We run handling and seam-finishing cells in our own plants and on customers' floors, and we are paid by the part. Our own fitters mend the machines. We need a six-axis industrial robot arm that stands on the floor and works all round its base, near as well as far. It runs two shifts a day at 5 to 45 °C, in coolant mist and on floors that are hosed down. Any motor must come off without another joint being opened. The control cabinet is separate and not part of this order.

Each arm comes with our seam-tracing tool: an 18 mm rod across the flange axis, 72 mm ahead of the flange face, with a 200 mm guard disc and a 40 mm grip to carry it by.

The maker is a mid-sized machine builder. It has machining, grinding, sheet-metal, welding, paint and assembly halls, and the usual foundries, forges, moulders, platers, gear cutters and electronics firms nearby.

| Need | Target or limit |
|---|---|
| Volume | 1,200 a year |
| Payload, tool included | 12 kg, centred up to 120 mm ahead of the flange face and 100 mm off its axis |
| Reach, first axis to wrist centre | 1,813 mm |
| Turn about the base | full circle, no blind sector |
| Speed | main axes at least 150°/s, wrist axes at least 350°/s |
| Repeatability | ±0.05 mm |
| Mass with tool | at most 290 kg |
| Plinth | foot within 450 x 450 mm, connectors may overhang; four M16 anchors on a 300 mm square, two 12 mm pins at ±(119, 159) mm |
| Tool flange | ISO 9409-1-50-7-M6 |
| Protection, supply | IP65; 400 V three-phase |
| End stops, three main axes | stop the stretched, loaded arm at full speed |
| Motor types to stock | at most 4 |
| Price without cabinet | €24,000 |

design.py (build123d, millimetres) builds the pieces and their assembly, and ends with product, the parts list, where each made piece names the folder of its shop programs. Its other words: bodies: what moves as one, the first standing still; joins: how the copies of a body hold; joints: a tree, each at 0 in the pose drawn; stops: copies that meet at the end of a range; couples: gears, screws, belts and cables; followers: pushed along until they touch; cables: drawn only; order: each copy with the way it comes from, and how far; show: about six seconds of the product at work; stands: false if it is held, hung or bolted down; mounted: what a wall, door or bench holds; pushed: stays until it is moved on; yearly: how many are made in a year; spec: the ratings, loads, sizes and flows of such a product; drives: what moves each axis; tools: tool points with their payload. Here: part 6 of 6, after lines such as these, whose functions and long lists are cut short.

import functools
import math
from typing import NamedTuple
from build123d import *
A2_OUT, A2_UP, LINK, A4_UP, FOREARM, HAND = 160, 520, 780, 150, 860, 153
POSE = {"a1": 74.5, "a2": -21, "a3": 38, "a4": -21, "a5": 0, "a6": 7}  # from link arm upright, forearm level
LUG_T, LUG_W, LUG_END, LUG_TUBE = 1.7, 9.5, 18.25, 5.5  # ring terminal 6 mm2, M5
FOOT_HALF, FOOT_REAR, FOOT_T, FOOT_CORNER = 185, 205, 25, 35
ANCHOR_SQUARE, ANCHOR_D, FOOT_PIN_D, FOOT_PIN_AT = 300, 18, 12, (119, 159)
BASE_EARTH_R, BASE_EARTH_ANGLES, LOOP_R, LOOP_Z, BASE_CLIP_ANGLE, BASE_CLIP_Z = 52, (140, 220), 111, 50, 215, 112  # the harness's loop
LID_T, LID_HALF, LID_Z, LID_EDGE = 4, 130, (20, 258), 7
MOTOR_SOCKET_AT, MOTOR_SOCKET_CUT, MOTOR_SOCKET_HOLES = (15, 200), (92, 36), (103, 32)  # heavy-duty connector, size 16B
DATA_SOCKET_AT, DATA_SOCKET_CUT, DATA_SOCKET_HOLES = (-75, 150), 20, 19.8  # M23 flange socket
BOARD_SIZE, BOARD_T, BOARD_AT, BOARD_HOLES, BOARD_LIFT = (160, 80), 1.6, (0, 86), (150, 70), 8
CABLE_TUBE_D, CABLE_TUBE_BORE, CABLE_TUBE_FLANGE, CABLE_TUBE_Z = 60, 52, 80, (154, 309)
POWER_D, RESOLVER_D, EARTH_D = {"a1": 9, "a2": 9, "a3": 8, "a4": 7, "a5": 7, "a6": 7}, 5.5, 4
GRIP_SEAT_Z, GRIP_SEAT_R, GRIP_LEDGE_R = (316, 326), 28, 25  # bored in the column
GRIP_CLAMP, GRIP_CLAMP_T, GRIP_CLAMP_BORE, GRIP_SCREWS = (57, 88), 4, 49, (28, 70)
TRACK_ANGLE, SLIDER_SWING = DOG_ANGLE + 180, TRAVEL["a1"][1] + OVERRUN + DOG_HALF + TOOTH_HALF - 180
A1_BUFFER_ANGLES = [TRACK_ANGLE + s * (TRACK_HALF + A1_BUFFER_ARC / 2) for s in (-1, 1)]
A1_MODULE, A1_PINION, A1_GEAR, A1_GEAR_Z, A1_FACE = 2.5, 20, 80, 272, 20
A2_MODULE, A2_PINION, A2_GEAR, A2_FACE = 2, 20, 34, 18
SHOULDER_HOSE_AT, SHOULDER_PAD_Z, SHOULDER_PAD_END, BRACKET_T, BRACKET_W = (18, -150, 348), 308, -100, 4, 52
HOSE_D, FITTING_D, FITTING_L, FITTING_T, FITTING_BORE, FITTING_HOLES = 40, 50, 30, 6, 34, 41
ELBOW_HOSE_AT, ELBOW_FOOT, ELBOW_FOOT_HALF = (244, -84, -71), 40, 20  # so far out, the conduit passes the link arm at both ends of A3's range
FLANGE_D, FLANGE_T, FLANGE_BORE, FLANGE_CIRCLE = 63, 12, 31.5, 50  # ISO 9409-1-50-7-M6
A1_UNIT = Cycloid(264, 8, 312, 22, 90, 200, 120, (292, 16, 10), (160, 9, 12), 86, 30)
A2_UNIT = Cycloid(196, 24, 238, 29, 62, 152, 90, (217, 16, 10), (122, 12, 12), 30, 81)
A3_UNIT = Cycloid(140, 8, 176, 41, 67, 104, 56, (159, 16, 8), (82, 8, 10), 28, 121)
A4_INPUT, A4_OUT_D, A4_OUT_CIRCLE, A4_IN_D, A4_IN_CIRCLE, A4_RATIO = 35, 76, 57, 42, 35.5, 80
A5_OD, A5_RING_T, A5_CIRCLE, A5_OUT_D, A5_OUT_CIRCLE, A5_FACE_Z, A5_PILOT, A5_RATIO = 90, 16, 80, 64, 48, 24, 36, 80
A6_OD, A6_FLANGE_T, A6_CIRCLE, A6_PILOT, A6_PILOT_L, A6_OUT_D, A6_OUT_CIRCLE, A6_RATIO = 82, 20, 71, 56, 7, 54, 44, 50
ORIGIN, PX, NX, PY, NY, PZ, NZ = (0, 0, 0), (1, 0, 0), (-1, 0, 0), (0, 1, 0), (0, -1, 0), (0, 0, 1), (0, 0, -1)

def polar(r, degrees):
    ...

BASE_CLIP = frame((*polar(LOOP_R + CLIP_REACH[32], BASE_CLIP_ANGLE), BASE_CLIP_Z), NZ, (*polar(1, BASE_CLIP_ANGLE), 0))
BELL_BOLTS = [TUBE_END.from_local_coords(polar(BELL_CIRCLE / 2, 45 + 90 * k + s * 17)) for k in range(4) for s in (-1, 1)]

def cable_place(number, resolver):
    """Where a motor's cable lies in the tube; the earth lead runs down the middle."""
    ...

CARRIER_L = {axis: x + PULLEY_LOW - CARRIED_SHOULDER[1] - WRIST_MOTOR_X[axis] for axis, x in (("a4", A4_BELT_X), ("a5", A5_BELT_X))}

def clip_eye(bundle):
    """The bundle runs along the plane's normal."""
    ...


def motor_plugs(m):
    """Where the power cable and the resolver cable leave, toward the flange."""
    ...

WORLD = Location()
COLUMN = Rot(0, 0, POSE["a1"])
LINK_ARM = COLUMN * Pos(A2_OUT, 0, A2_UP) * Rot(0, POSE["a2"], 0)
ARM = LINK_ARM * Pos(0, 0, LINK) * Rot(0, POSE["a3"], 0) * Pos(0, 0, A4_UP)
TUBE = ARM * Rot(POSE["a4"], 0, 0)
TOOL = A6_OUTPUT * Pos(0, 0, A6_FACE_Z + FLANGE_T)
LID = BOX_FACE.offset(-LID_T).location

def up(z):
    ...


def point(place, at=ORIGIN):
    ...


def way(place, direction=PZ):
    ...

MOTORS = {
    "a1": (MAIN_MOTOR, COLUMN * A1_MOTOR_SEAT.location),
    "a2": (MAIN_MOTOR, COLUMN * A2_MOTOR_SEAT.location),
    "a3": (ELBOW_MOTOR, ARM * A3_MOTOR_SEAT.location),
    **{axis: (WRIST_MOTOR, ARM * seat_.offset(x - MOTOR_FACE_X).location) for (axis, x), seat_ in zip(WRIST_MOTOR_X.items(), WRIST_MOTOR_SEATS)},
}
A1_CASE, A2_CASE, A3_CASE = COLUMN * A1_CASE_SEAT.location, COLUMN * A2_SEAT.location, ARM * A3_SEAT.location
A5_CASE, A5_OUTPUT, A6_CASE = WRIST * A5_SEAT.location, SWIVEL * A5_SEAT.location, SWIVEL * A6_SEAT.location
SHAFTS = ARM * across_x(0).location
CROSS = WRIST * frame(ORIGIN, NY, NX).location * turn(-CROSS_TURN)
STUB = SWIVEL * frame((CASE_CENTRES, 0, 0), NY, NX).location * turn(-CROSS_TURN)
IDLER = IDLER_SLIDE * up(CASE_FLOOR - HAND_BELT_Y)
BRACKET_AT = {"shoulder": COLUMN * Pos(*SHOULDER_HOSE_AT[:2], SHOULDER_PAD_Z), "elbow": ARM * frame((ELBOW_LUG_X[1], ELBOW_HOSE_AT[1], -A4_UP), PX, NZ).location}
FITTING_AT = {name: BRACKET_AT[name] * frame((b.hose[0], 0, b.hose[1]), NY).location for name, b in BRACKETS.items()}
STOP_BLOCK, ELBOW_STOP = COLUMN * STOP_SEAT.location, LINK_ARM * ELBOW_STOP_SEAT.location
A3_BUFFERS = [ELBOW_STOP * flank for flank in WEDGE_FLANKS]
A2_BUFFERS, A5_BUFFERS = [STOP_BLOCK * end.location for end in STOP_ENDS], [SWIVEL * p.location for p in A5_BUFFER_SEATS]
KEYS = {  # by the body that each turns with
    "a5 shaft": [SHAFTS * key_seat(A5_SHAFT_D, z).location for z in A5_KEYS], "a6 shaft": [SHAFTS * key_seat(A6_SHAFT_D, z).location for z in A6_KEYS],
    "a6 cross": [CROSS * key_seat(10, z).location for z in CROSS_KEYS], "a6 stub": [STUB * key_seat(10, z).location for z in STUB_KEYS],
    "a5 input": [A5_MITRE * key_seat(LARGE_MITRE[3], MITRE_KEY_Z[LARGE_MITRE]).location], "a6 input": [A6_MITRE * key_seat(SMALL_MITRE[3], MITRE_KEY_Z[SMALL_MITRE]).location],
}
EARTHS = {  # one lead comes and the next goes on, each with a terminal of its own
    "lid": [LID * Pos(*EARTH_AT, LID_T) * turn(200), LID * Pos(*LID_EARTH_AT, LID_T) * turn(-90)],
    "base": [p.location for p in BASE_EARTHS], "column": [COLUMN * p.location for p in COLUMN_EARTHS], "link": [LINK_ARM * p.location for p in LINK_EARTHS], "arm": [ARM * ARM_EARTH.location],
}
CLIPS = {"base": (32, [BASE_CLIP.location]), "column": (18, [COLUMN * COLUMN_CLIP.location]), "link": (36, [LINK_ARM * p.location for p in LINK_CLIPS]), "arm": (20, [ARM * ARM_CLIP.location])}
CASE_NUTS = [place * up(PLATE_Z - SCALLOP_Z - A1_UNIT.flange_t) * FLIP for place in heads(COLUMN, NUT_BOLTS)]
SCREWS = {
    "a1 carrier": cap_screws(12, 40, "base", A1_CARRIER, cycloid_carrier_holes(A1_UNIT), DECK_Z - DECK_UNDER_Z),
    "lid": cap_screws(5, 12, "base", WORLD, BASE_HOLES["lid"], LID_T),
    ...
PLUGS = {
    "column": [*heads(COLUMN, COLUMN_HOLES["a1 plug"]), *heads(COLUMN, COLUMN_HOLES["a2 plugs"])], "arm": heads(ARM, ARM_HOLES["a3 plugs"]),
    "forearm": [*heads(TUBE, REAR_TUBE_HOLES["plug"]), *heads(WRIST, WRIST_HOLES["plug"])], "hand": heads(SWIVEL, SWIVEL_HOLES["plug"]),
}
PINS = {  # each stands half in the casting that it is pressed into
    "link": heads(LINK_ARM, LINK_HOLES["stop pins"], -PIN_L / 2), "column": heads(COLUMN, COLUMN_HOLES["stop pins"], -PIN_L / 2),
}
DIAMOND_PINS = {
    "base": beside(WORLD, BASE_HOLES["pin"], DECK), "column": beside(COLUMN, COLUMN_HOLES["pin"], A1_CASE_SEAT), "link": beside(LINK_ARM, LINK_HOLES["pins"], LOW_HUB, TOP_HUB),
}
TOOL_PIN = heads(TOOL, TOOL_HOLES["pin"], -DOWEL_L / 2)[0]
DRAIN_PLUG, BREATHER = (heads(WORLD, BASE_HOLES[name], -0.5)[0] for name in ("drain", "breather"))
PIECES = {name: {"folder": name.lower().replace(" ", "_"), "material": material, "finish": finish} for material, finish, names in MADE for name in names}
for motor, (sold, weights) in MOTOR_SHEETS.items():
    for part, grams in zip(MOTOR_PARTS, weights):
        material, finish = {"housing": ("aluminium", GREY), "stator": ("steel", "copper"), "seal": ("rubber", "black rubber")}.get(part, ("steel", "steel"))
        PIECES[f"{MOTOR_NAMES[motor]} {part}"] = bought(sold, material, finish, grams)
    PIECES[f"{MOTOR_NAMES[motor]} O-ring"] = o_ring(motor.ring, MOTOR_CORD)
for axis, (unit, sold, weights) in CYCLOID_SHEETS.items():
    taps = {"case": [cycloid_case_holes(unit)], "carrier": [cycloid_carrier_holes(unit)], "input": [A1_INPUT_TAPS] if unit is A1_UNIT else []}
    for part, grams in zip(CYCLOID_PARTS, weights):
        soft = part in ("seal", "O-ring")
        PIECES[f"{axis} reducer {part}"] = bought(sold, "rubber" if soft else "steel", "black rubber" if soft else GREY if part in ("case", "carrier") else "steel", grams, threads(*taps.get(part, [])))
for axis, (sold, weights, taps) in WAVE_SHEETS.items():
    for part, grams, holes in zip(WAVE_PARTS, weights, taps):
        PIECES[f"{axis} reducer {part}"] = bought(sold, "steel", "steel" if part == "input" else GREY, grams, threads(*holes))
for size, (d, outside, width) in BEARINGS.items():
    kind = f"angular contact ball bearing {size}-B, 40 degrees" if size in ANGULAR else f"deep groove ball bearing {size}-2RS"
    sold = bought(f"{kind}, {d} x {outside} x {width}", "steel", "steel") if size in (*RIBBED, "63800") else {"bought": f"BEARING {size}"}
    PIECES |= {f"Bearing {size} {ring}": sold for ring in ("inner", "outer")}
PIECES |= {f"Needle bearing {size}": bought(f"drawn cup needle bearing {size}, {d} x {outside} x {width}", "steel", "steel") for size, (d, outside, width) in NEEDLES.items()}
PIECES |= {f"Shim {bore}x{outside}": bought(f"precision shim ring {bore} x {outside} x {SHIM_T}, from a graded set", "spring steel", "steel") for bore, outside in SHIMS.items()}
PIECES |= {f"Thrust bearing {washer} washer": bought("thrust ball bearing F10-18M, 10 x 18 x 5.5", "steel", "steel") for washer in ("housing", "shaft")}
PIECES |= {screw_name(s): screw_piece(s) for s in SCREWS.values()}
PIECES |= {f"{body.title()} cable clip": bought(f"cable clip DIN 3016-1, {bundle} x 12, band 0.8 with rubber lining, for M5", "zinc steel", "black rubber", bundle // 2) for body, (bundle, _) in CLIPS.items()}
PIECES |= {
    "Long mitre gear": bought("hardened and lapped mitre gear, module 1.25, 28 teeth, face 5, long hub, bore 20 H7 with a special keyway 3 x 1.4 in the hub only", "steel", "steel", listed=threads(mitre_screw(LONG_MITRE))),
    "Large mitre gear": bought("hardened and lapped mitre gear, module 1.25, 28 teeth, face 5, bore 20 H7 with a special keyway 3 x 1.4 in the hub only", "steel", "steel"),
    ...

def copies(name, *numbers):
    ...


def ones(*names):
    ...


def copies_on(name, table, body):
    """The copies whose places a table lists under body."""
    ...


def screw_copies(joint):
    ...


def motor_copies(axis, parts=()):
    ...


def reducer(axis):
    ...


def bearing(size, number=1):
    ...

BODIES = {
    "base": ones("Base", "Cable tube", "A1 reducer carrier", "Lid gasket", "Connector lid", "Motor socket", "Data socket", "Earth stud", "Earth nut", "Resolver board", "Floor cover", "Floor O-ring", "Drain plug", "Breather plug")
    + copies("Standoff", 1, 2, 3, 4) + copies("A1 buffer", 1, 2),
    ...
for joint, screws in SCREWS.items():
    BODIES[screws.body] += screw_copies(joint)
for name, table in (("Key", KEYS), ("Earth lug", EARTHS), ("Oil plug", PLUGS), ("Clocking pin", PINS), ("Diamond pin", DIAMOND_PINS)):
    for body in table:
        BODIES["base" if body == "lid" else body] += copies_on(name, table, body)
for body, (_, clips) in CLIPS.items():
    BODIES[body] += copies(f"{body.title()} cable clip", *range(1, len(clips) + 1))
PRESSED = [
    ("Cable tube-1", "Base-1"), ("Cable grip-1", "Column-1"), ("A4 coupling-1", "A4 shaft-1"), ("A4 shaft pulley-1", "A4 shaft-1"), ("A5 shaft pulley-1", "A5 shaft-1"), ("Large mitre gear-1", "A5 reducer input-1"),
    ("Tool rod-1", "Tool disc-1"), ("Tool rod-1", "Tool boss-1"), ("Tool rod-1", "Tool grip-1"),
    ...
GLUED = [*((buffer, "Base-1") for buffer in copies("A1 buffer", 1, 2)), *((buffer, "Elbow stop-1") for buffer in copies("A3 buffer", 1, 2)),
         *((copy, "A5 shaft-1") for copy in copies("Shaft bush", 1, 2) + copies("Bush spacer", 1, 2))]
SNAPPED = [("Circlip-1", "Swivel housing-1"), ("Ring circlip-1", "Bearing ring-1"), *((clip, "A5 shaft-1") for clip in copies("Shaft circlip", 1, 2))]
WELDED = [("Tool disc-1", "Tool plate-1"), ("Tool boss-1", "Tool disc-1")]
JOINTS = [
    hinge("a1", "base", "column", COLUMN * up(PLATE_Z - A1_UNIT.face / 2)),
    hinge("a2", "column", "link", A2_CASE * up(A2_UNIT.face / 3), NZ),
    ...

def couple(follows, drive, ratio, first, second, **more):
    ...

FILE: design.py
# Each train is given for its own axis alone. In truth A4 also winds the A5 and A6 trains and A5 that of A6, which the controller cancels,
# and the hand's belt also turns its idler
COUPLES = [
    couple("a1 input", "a1", -A1_UNIT.ratio, "A1 reducer input-1", "A1 reducer carrier-1", unit=True),
    couple("a1 rotor", "a1 input", -A1_GEAR / A1_PINION, "A1 pinion-1", "A1 centre gear-1"),
    couple("a2 input", "a2", A2_UNIT.ratio, "A2 reducer input-1", "A2 reducer carrier-1", unit=True),
    couple("a2 rotor", "a2 input", -A2_GEAR / A2_PINION, "A2 pinion-1", "A2 gear-1"),
    couple("a3 rotor", "a3", -A3_UNIT.ratio, "A3 reducer input-1", "A3 reducer carrier-1", unit=True),
    couple("a4 shaft", "a4", -A4_RATIO, "A4 reducer input-1", "A4 reducer output-1", unit=True),
    couple("a4 rotor", "a4 shaft", None, "A4 motor pulley-1", "A4 shaft pulley-1", belt="A4 belt-1"),
    couple("a5 input", "a5", -A5_RATIO, "A5 reducer input-1", "A5 reducer output-1", unit=True),
    couple("a5 shaft", "a5 input", -1, "Long mitre gear-1", "Large mitre gear-1"),
    couple("a5 rotor", "a5 shaft", None, "A5 motor pulley-1", "A5 shaft pulley-1", belt="A5 belt-1"),
    couple("a6 input", "a6", -A6_RATIO, "A6 reducer input-1", "A6 reducer output-1", unit=True),
    couple("a6 stub", "a6 input", 1, "Small mitre gear-3", "Small mitre gear-4"),
    couple("a6 cross", "a6 stub", None, "Hand pulley-1", "Hand pulley-2", belt="Hand belt-1"),
    couple("a6 shaft", "a6 cross", 1, "Small mitre gear-1", "Small mitre gear-2"),
    couple("a6 rotor", "a6 shaft", None, "A6 motor pulley-1", "A6 shaft pulley-1", belt="A6 belt-1"),
]
# No rating is over the reducer's, nor over the motor's torque times the ratio (120, 137.7, 121, 80, 80, 50) at 85% for A1 to A3 and 65% for the wrist.
RATINGS = {"a1": (900, 2200, 200), "a2": (1050, 2600, 175), "a3": (430, 1100, 190), "a4": (63, 137, 430), "a5": (44, 100, 430), "a6": (21, 45, 630)}  # N m, N m, degrees a second
DRIVES = [{"joint": axis, "by": motor_copies(axis, ["stator", "rotor"]), "rated": rated, "peak": peak, "speed": speed, "brake": True, **({"with": {"a5": "a4", "a6": "a5"}[axis]} if axis in ("a5", "a6") else {})}
          for axis, (rated, peak, speed) in RATINGS.items()]


# ---- Order of assembly

def put(what, place=None, direction=PZ, travel=60):
    step = {"put": [what] if isinstance(what, str) else what}
    return step | ({"from": way(place, direction), "travel": travel} if place is not None else {})


def screwed(joint, travel=None):
    s = SCREWS[joint]
    return put(screw_copies(joint), s.at[0], PZ, travel or s.length + 2)


def group(name, steps, place, direction=PZ, travel=60):
    return [{"group": name, "steps": steps}, put(f"@{name}", place, direction, travel)]


def motor_with(axis, wheel, travel, *before):
    """The motor gets its pinion or pulley on the bench."""
    place = MOTORS[axis][1]
    fitted = group(f"{axis} wheel", [put(f"{wheel}-1"), *before], place) if before else [put(f"{wheel}-1", place)]
    return [put(motor_copies(axis, ["O-ring"]), place, NZ, 10), *group(f"{axis} motor", [put(motor_copies(axis)), *fitted, screwed(wheel.lower())], place, NZ, travel)]


def carried_motor(axis, number):
    """Pulley and bearing go into their carrier, and all three onto the motor; the set screw is reached through the carrier's wall."""
    place, name = MOTORS[axis][1], axis.upper()
    pulley = group(f"{axis} pulley", [put(f"{name} motor pulley-1"), put(bearing("6805", number), place, NZ, 70)], place, PZ, 70)
    carrier = group(f"{axis} carrier", [put(f"{name} pulley carrier-1"), *pulley], place, PZ, 35)
    return [put(motor_copies(axis, ["O-ring"]), place, NZ, 10), *group(f"{axis} motor", [put(motor_copies(axis)), *carrier, screwed(f"{axis} motor pulley", 16)], place, NZ, CARRIER_L[axis] + 30)]


def earthed(body):
    return [put(copies_on("Earth lug", EARTHS, body), EARTHS[body][0], PZ, 5), screwed(f"{body} earth")]


def clipped(body):
    clips = CLIPS[body][1]
    return [put(copies(f"{body.title()} cable clip", *range(1, len(clips) + 1)), clips[0], PZ, 5), screwed(f"{body} clip")]


def each(name, table, body, travel):
    return [put(copy, place, PZ, travel) for copy, place in zip(copies_on(name, table, body), table[body])]


def key(body, end):
    return each("Key", KEYS, body, 5)[end]


def sunk_key(body):
    """It comes along its shaft into the reducer's recess, and drops into its seat."""
    return {"put": copies_on("Key", KEYS, body), "path": [way(KEYS[body][0], move) for move in ((0, 0, 3), (0, -15, 0))]}


def sideways(joint, lift, place, aside):
    """Screws that are laid in from the side, and then run in."""
    s = SCREWS[joint]
    return [{"put": [copy], "path": [way(head, (0, 0, lift)), way(place, out)]} for copy, head, out in zip(screw_copies(joint), s.at, aside)]


def hose_clamp(name, number):
    return [put(f"{name.title()} bracket-1", BRACKET_AT[name], PZ, 10), screwed(f"{name} bracket"), put(f"Hose fitting-{number}", FITTING_AT[name], PZ, 20), screwed(f"{name} fitting")]


ORDER = [
    put("Base-1"), put("Drain plug-1", DRAIN_PLUG, PZ, 15), put("Breather plug-1", BREATHER, PZ, 15), put("Cable tube-1", WORLD, PZ, 120), *each("Diamond pin", DIAMOND_PINS, "base", 15),
    put("Stop slider-1", WORLD, PZ, 100) | {"turn": {"at": [0, 0, 0], "axis": [0, 0, 1], "angle": A1_BUFFER_ANGLES[1] - TRACK_ANGLE}},  # it goes in by a buffer's pocket
    put(copies("A1 buffer", 1, 2), WORLD, PZ, 100),
    *group("column", [
        put("Column-1"), put("Tube seal-1", WORLD, NZ), *each("Diamond pin", DIAMOND_PINS, "column", 15), *each("Clocking pin", PINS, "column", 15),
        *group("a1 reducer", [put(reducer("A1")), put("A1 centre gear-1", WORLD), screwed("centre gear")], WORLD, NZ), screwed("a1 under"), screwed("a1 case"),
        put(copies("Case nut", *range(1, len(CASE_NUTS) + 1)), WORLD, NZ, 15), put("Stop dog-1", WORLD, NZ, 50), screwed("dog")], WORLD, PZ, 180),
    screwed("a1 carrier"), *earthed("base"), *clipped("base"), put("Cable grip-1", WORLD, PZ, 15), put("Grip clamp-1", WORLD, PZ, 15), screwed("grip clamp"),
    *motor_with("a1", "A1 pinion", 170, put(bearing("6008"), WORLD, PZ, 120)), screwed("a1 motor"), *earthed("column"), *clipped("column"),
    put("Stop finger-1", COLUMN, PX, 30), screwed("finger"), *hose_clamp("shoulder", 1),
    *group("a2 reducer", [put(reducer("A2")), put("A2 gear-1", A2_CASE, NZ), screwed("a2 gear")], A2_CASE, PZ, 70), screwed("a2 case"),
    *motor_with("a2", "A2 pinion", 60), screwed("a2 motor"), *each("Oil plug", PLUGS, "column", 15),
    *group("stop block", [put("Stop block-1"), *(put(f"A2 buffer-{n}", place, PZ, 15) for n, place in enumerate(A2_BUFFERS, 1))], STOP_BLOCK, PZ, 12), screwed("stop block"),
    *group("link", [put("Link arm-1"), *each("Diamond pin", DIAMOND_PINS, "link", 15), *each("Clocking pin", PINS, "link", 15), put("Elbow stop-1", ELBOW_STOP, PZ, 12), screwed("elbow stop"),
                    *(put(f"A3 buffer-{n}", place, PZ, 10) for n, place in enumerate(A3_BUFFERS, 1)), *earthed("link")], A2_CASE, PZ, 20),
    screwed("a2 carrier"),
    *group("arm", [put("Arm housing-1"), put(reducer("A3"), A3_CASE), screwed("a3 case"), *hose_clamp("elbow", 2)], A3_CASE, NZ), screwed("a3 carrier"),
    put("Link cable clip-1", LINK_ARM, NY, 100), {"put": ["Link cable clip-2"], "path": [way(LINK_ARM, move) for move in ((0, -20, 0), (0, 0, 15), (0, -70, 0))]}, screwed("link clip"),
    *each("Oil plug", PLUGS, "arm", 15), *earthed("arm"), *motor_with("a3", "A3 pinion", 120), screwed("a3 motor"),
    *group("a4 drive", [put("A4 shaft-1"), put("A4 coupling-1", SHAFTS, PZ, 20), screwed("a4 coupling"), put(reducer("A4"), SHAFTS, PZ, 20), screwed("coupling"), put(bearing("6005"), SHAFTS, NZ, 40),
                        put("A4 shaft pulley-1", SHAFTS, NZ, 30), screwed("a4 shaft pulley"), put("Needle bearing HK2016-2RS-1", SHAFTS, NZ, 20), put("Drive tube-1", SHAFTS, PZ, 10),
                        screwed("a4 output")], SHAFTS, PZ, 340),
    put("Bearing post-1", SHAFTS, PZ, 110), screwed("a4 case"),
    *group("rear tube", [put("Rear tube-1"), put(bearing("71816"), SHAFTS, NZ, 50), put("A4 seal-1", SHAFTS, NZ, 40)], SHAFTS, PZ, 120),
    put("Shim 70x76-1", SHAFTS, PZ, 40), put(bearing("71814"), SHAFTS, PZ, 40), put("Post cap-1", SHAFTS, PZ, 30), screwed("post cap", 35), put("Diaphragm-1", SHAFTS, PZ, 10), screwed("diaphragm"),
    *group("ring", [put("Bearing ring-1"), put(bearing("6804"), SHAFTS, PZ, 20), put("Ring circlip-1", SHAFTS, PZ, 15), put("Dowel-1", SHAFTS, NZ, 15), put("Dowel-2", SHAFTS, PZ, 15)], SHAFTS, PZ, 20),
    screwed("ring"), put("Forearm tube-1", SHAFTS, PZ, 20), screwed("tube"),
    *group("sleeve", [put("Centring sleeve-1"), put("Neck seal-1", SHAFTS, PZ, 15), put("Sleeve O-ring-1", SHAFTS, PZ, 15)], SHAFTS, PZ, 20), put("Shim 30x42-1", SHAFTS, PZ, 10),
    *group("a5 shaft", [put("A5 shaft-1"), *(put(copy, SHAFTS, PZ, 880) for copy in ("Shaft bush-2", "Bush spacer-2", "Shaft bush-1", "Bush spacer-1")), put("Needle bearing HK1012-RS-1", SHAFTS, PZ, 20),
                        put("Shaft circlip-1", SHAFTS, PZ, 45), put("Shim 20x26-1", SHAFTS, PZ, 45), put(bearing("6004"), SHAFTS, PZ, 45), put("Shaft circlip-2", SHAFTS, PZ, 30),
                        put("Shim 20x26-2", SHAFTS, PZ, 30), key("a5 shaft", 1), put("Long mitre gear-1", SHAFTS, PZ, 30), screwed("a5 shaft mitre")], SHAFTS, PZ, 900),
    *group("a6 shaft", [put("A6 shaft-1"), put(ones("Thrust bearing housing washer", "Thrust bearing shaft washer"), SHAFTS, PZ, 25), put("Shim 10x16-1", SHAFTS, PZ, 20), key("a6 shaft", 1),
                        put("Small mitre gear-1", SHAFTS, PZ, 20), screwed("a6 shaft mitre")], SHAFTS, PZ, 930),
    *group("wrist", [put("Wrist housing-1"), put("Dowel-3", SHAFTS, NZ, 15)], SHAFTS, PZ, 160), *sideways("bell", 21, TUBE, [(0, 0.6 * p.Y, 0.6 * p.Z) for p in BELL_BOLTS]), *each("Oil plug", PLUGS, "forearm", 15),
    *group("a5 reducer", [put(reducer("A5")), put("Shim 20x26-3", A5_CASE, NZ, 20), sunk_key("a5 input"), put("Large mitre gear-1", A5_CASE, NZ, 20)], A5_CASE), screwed("a5 case"),
    *group("swivel", [
        put("Swivel housing-1"), put("Cross shaft seal-1", CROSS, NZ, 10), *(put(f"A5 buffer-{n}", place, PZ, 12) for n, place in enumerate(A5_BUFFERS, 1)), *each("Oil plug", PLUGS, "hand", 15),
        *group("stub", [put("Stub shaft-1"), put(bearing("6200", 2), STUB, NZ, 30), put("Shim 10x16-3", STUB, NZ, 20), key("a6 stub", 0), put("Small mitre gear-3", STUB, NZ, 20), screwed("stub mitre"),
                        put("Stub shaft seal-1", STUB, PZ, 45), put(bearing("6200", 3), STUB, PZ, 40), key("a6 stub", 1)], STUB, PZ, 80),
        put("Circlip-1", STUB, PZ, 30),
        *group("a6 reducer", [put(reducer("A6")), put("Shim 10x16-4", A6_CASE, NZ, 20), key("a6 input", 0), put("Small mitre gear-4", A6_CASE, NZ, 20), screwed("a6 input mitre")], A6_CASE, PZ, 40), screwed("a6 case"),
        put("Tool flange-1", A6_CASE, PZ, 20), screwed("flange")], A5_CASE, PZ, 10), screwed("a5 output"),
    *group("cross", [put("Cross shaft-1"), key("a6 cross", 0), put("Small mitre gear-2", CROSS, NZ, 30), screwed("cross mitre"), put("Shim 10x16-2", CROSS, NZ, 15), put(bearing("6200"), CROSS, NZ, 20)], CROSS, NZ, 140),
    put(bearing("6900"), CROSS, PZ, 30), key("a6 cross", 1),  # pressed while the cap is off, so that an anvil backs the shaft
    *group("cap", [put("Wrist cap-1"), put("Cap O-ring-1", CROSS, PZ, 40)], CROSS, NZ, 40), screwed("cap"),
    *group("idler", [put("Idler slide-1"), put("Idler pin-1", IDLER, PZ, 15), *group("roller", [put("Idler roller-1"), put(bearing("63800"), IDLER, PZ, 15)], IDLER, PZ, 15)], IDLER, PZ, 15), screwed("idler"),
    put(copies("Hand pulley", 1, 2), CROSS, PZ, 30), put("Hand belt-1", CROSS, PZ, 20), put(copies("Pulley washer", 1, 2), CROSS, PZ, 15), put(copies("Button screw", 1, 2), CROSS, PZ, 15),
    put("Cover gasket-1", CROSS, PZ, 15), put("Belt cover-1", CROSS, PZ, 20), screwed("cover"),
    put("A4 belt-1", SHAFTS, NZ, 70), key("a5 shaft", 0), put("A5 shaft pulley-1", SHAFTS, NZ), screwed("a5 shaft pulley", 70), put(bearing("6900", 2), SHAFTS, NZ, 35), put("A5 belt-1", SHAFTS, NZ),
    put("Wave spring-1", SHAFTS, NZ, 35), key("a6 shaft", 0), put("A6 shaft pulley-1", SHAFTS, NZ, 30), screwed("a6 shaft pulley", 70), put("A6 belt-1", SHAFTS, NZ, 30),
    put(copies("Dowel", 4, 5), SHAFTS, NZ, 15), put("Motor plate-1", SHAFTS, NZ, 30), screwed("motor plate"),
    *motor_with("a6", "A6 motor pulley", 50), screwed("a6 motor"), *carried_motor("a5", 2), *carried_motor("a4", 1), screwed("carried motors"), *clipped("arm"),
    put("Belt hatch-1", ARM, PY, 10), screwed("hatch"),
    put("Lid gasket-1", LID, NZ, 20),
    *group("lid", [put("Connector lid-1"), put("Motor socket-1", LID, NZ, 30), screwed("motor socket"), put("Data socket-1", LID, NZ, 30), screwed("data socket"), put("Earth stud-1", LID, NZ, 20),
                   *earthed("lid"), put("Earth nut-1", LID, PZ, 15), put(copies("Standoff", 1, 2, 3, 4), LID, PZ, 10), put("Resolver board-1", LID, PZ, 20), screwed("board")], LID, NZ, 40), screwed("lid"),
    put("Floor O-ring-1", WORLD, NZ, 15), put("Floor cover-1", WORLD, NZ, 15), screwed("floor"),
    *group("tool", [put("Tool plate-1"), put("Tool pin-1", TOOL_PIN, PZ, 15), put("Tool disc-1", TOOL, PX, 20), put("Tool boss-1", TOOL, NX, 20), put("Tool rod-1", TOOL, NX, 80), put("Tool grip-1", TOOL, NX, 50)], TOOL, PZ, 20), screwed("tool"),
]


# ---- Cables
# The cabinet is left out. Through the motor socket it gives each motor three phases and earth from a drive of its own (600 V link; 18 A peak for
# A1 and A2, 11 A for A3, 4.5 A for A4 to A6) and each brake 24 V, 1 A; through the data socket the resolver board 24 V, 0.5 A and its data pair.
# A motor's power cable carries phases, earth and brake; its shielded cable carries resolver and winding sensor to plugs J3 to J8 of the board.
# The cabinet has the drives' breakers, and trips a drive by its motor's winding sensor; the board has a fuse of its own.
# The phases of A1 and A2 use the socket's 40 A contacts, the other motors' those of 16 A, and the brakes those of 10 A.
# Earth leads run from the motor socket to the lid, and on from body to body through base, column and link arm to the arm housing; each end has its own
# terminal and screw, on a machined face that is kept free of paint.
# The two-channel stop circuit in the cabinet takes the torque off the drives and drops the brakes.
FRAMES = {"base": WORLD, "column": COLUMN, "link": LINK_ARM, "arm": ARM}
BOARD_PLUGS = {axis: (46 * (k % 3 - 1), 32 - 21 * (k // 3)) for k, axis in enumerate(MOTORS)}
BOARD_SUPPLY_AT, BOARD_PLUG_H = (-58, -33), 7
SHOULDER_LOOP = [(18, -158, SHOULDER_HOSE_AT[2]), (21, -194, SHOULDER_HOSE_AT[2] + 1), (52, -230, 370), (104, -240, 424), (146, -226, 488), (A2_OUT, -200, A2_UP)]
ELBOW_LOOP = [(5, -222, -150), (58, -268, -122), (135, -290, -88), (214, -278, -69), (253, -230, -67), (253, -175, -68), *((ELBOW_HOSE_AT[0], y, ELBOW_HOSE_AT[2]) for y in (-122, -92))]
RIB_D, RIB_PITCH, RIB_POINTS = 5, 12, 6  # the conduit's rings run as one spiral


def smooth(body, points, step):
    path = Edge.make_spline([Vector(p) for p in points])
    count = round(path.length / step)
    return [(body, tuple(path @ (k / count))) for k in range(count + 1)]


SHOULDER_HOSE = [*smooth("column", SHOULDER_LOOP, 35), ("link", (0, -183, 28)), ("link", (0, -178.3, 70)), ("link", (0, -178.3, 98)), ("link", (0, -180, 120))]
THROUGH_LINK = [("link", (0, -196, 260)), ("link", (0, -203, 400)), ("link", (0, -202, 550))]
ELBOW_HOSE = [("link", (0, -187, 680)), ("link", (0, -185.3, 712)), ("link", (0, -185.3, 736)), *smooth("arm", ELBOW_LOOP, 35)]
HARNESS = [("column", (10, -66, 358)), ("column", (18, -130, SHOULDER_HOSE_AT[2])), *SHOULDER_HOSE, *THROUGH_LINK, *ELBOW_HOSE, ("arm", (244, -70, -70)), ("arm", (230, -38, -92)), ("arm", (198, -12, -116))]
LOOP = [  # from the foot of the cable tube clockwise round the cable room, and through the clip
    (0, 0, CABLE_TUBE_Z[0] + 6), (0, 0, 122), (*polar(14, 205), 84), (*polar(48, 195), 58), (*polar(92, 172), LOOP_Z),
    *((*polar(LOOP_R, a), LOOP_Z) for a in range(140, -61, -25)), (*polar(LOOP_R, -85), 62), (*polar(LOOP_R, -110), 84),
    *(tuple(BASE_CLIP.from_local_coords(clip_eye(32).from_local_coords((0, 0, z)))) for z in (-14, 14))]
BRANCHES = {  # power cable, resolver cable: from the clip, or for A3 from the hose, to the motor
    "a1": ([(-20, 70, 446), (-22, 112, 464), (-30, 150, 468), (-60, 162, 478)], [(-25, 56, 452), (-26, 104, 492), (-34, 144, 500), (-84, 150, 506)]),
    "a2": ([(-12, 50, 452), (14, 76, 492)], [(-4, 58, 460), (20, 100, 526)]),
    "a3": ([(160, 14, -134), (115, 40, -138)], [(164, 14, -150), (110, 45, -168)]),
    "a4": ([(-121, 50, -60)], [(-139, 51, -65)]),
    "a5": ([(-112, 46, -90), (-141, 16, -115)], [(-118, 53, -96), (-161, 14, -128)]),
    "a6": ([(-104, 42, -98), (-114, 6, -120), (-122, -36, -104), (-138, -43, -64)], [(-110, 50, -106), (-122, 4, -132), (-140, -46, -106), (-162, -44, -68)]),
}
IN_CLIP = {  # distance from the middle of the bundle, and angle
    "a1": ((4.5, 0), (6, 90)), "a2": ((4.5, 180), (6, 270)),
    "a4": ((4.1, 60), (7.2, 0)), "a5": ((4.1, 180), (7.2, 240)), "a6": ((4.1, 300), (7.2, 120)),
}


def stations(route):
    return [(body, Vector(point(FRAMES[body], at))) for body, at in route]


def strand(route, r, angle, lay=0):
    """Runs beside a route at a steady place in the bundle, or winds round it by lay at each point."""
    spots, side, out = [p for _, p in route], Vector(way(COLUMN, PX)), []
    for k, (body, p) in enumerate(route):
        ahead = (spots[min(k + 1, len(spots) - 1)] - spots[max(k - 1, 0)]).normalized()
        side = (side - ahead * side.dot(ahead)).normalized()
        u, v = polar(r, angle + lay * k)
        out.append((body, p + side * u + ahead.cross(side) * v))
    return out


def cable(d, finish, route):
    return {"d": d, "finish": finish, "through": [[body, point(Pos(p))] for body, p in route]}


def conduit(hose, body, loop, free):
    """A corrugated conduit, and its rib as far as it is free of the fitting."""
    rib = strand(stations(smooth(body, loop, RIB_PITCH / RIB_POINTS)), (HOSE_D - RIB_D) / 2 + 1, 0, 360 / RIB_POINTS)
    return cable(HOSE_D - 4, "#484848 plastic", stations(hose)), cable(RIB_D, "#484848 plastic", rib[free])


def on_board(y, z):
    return LID * Pos(BOARD_AT[0] + y, BOARD_AT[1] + z, LID_T + BOARD_LIFT + BOARD_T + BOARD_PLUG_H)


def up_the_tube(start, r, angle, grip):
    """From the lid through the loop to a cable's hole in the grip."""
    loop = strand(stations([("base", p) for p in LOOP]), r, POSE["a1"] - angle)
    return [*stations([("base", p) for p in start]), *loop[::-1], *stations([("column", (*grip, z)) for z in (GRIP_SEAT_Z[0] - 25, GRIP_SEAT_Z[0], GRIP_SEAT_Z[1] + GRIP_CLAMP_T + 8)])]


def lug(name, number):
    """The way out of a ring terminal's tube."""
    return [("base" if name == "lid" else name, (EARTHS[name][number] * Pos(x, 0, LUG_TUBE / 2)).position) for x in (LUG_END - 2, LUG_END + 8)]


def through_clip(body, r, angle):
    """The way to the clip, and through it."""
    bundle, (place,) = CLIPS[body]
    eye = place * clip_eye(bundle).location
    stretch = [(0, 0, -10), (0, 0, 10)] if body == "column" else [(-14, -24, 176), (0, -7, 80), (0, 0, 12), (0, 0, -12)]
    return [(body, (eye * Pos(*p) * Pos(*polar(r, angle))).position) for p in stretch]


def motor_cable(axis, resolver):
    number, (motor, place) = list(MOTORS).index(axis), MOTORS[axis]
    if resolver:
        plug_at = on_board(*BOARD_PLUGS[axis]).position
        start = [plug_at, plug_at + Vector(16, 0, 0), (-140, 0.5 * plug_at.Y, 0.5 * plug_at.Z + 46)]
    else:
        y = MOTOR_SOCKET_AT[0] + 11 * (2.5 - number)
        start = [(-FOOT_REAR, y, MOTOR_SOCKET_AT[1] + 4), (-191, y, 178), (-187, y, 140), (-166, 0.9 * y, 121), (-138, 0.5 * y - 4, 106)]
    route = up_the_tube(start, 13 if resolver else 8.2, 60 * number + 30 * resolver, cable_place(number, resolver))
    body = "column" if axis in ("a1", "a2") else "arm"
    if body == "arm":
        route += strand(stations(HARNESS), 12.5 if resolver else 7, 90 * number + 45 * resolver)
    if axis in IN_CLIP:
        route += (stations([("arm", (162, 4 + 3 * number, -118 - 8 * resolver))]) if body == "arm" else []) + through_clip(body, *IN_CLIP[axis][resolver])
    end = place * Pos(motor_plugs(motor)[resolver])
    route += [*stations([(body, p) for p in BRANCHES[axis][resolver]]), (body, (end * up(1.6 * motor.plug)).position), (body, end.position)]
    return cable(RESOLVER_D if resolver else POWER_D[axis], "black rubber", route)


def earth_lead(start, route, end):
    return cable(EARTH_D, "green rubber", [*(lug(start, 1) if start else []), *route, *lug(end, 0)[::-1]])


CABLES = [
    *(motor_cable(axis, resolver) for axis in MOTORS for resolver in (0, 1)),
    cable(6, "black rubber", stations([("base", p) for p in [(-197, *DATA_SOCKET_AT), (-184, -78, 136), (-164, -80, 100), (-164, -68, 64), on_board(*BOARD_SUPPLY_AT).position]])),
    earth_lead(None, stations([("base", (-FOOT_REAR, 52, MOTOR_SOCKET_AT[1])), ("base", (-190, 62, 208))]), "lid"),
    earth_lead("lid", stations([("base", p) for p in [(-186, 92, 132), (-150, 66, 122), (-96, 22, 124), (-72, 2, 134)]]), "base"),
    earth_lead("base", up_the_tube([(-72, -4, 126), (-110, 2, 112), (-126, -14, 98)], 0, 0, (0, 0)) + stations([("column", (2, -16, 352)), ("column", (6, -46, 340))]), "column"),
    earth_lead("column", stations([("column", (27, -108, 330)), HARNESS[1], *SHOULDER_HOSE, ("link", (-8, -174, 150)), ("link", (-16, -158, 150))]), "link"),
    earth_lead("link", stations([("link", (12, -168, 180)), *THROUGH_LINK, *ELBOW_HOSE, *HARNESS[-3:], ("arm", (160, 14, -170)), ("arm", (104, 46, -200))]), "arm"),
    *conduit(SHOULDER_HOSE, "column", SHOULDER_LOOP, slice(14, None)),
    *conduit(ELBOW_HOSE, "arm", ELBOW_LOOP, slice(-14)),
]

product = {
    "name": "Six-axis industrial robot arm, 12 kg, 1813 mm",
    "yearly": 1200,
    "pieces": PIECES,
    "bodies": BODIES,
    "joins": [[*pair, kind] for kind, pairs in (("press", PRESSED), ("glue", GLUED), ("snap", SNAPPED), ("weld", WELDED)) for pair in pairs],
    "joints": JOINTS,
    "couples": COUPLES,
    "followers": [{"joint": "slider", "between": ["Stop slider-1", "Stop dog-1"], "pushed": True}],
    "stops": [{"joint": "slider", "at": s * SLIDER_SWING, "between": ["Stop slider-1", f"A1 buffer-{n}"]} for n, s in ((1, -1), (2, 1))],
    "drives": DRIVES,
    "tools": [{"on": "Tool flange-1", "at": point(TOOL), "payload_kg": 12}],
    "cables": CABLES,
    "order": ORDER,
    "show": [
        {"move": {"a1": -50, "a2": 45, "a3": -25, "a4": 21, "a5": -30, "a6": -9}, "seconds": 1.3},
        {"move": {"a2": 68, "a3": -22, "a5": -63}, "seconds": 0.8},
        {"move": {"a1": -105, "a2": 62, "a3": -10, "a5": -69}, "seconds": 1.3},
        {"move": {"a2": 25, "a3": -40, "a4": 110, "a5": 45, "a6": -355}, "seconds": 1.3},
        {"move": {"a1": 0, "a2": 0, "a3": 0, "a4": 0, "a5": 0, "a6": 0}, "seconds": 1.4},
    ],
    "stands": False,
    "mounted": ["Base-1"],
    "spec": {"grams": 258000, "volts": 400, "ip": 65, "mates": [["Tool flange-1", f"PCD {FLANGE_CIRCLE}"], ["Base-1", f"holes {ANCHOR_SQUARE}"]]},  # 255 kg and the tool
}
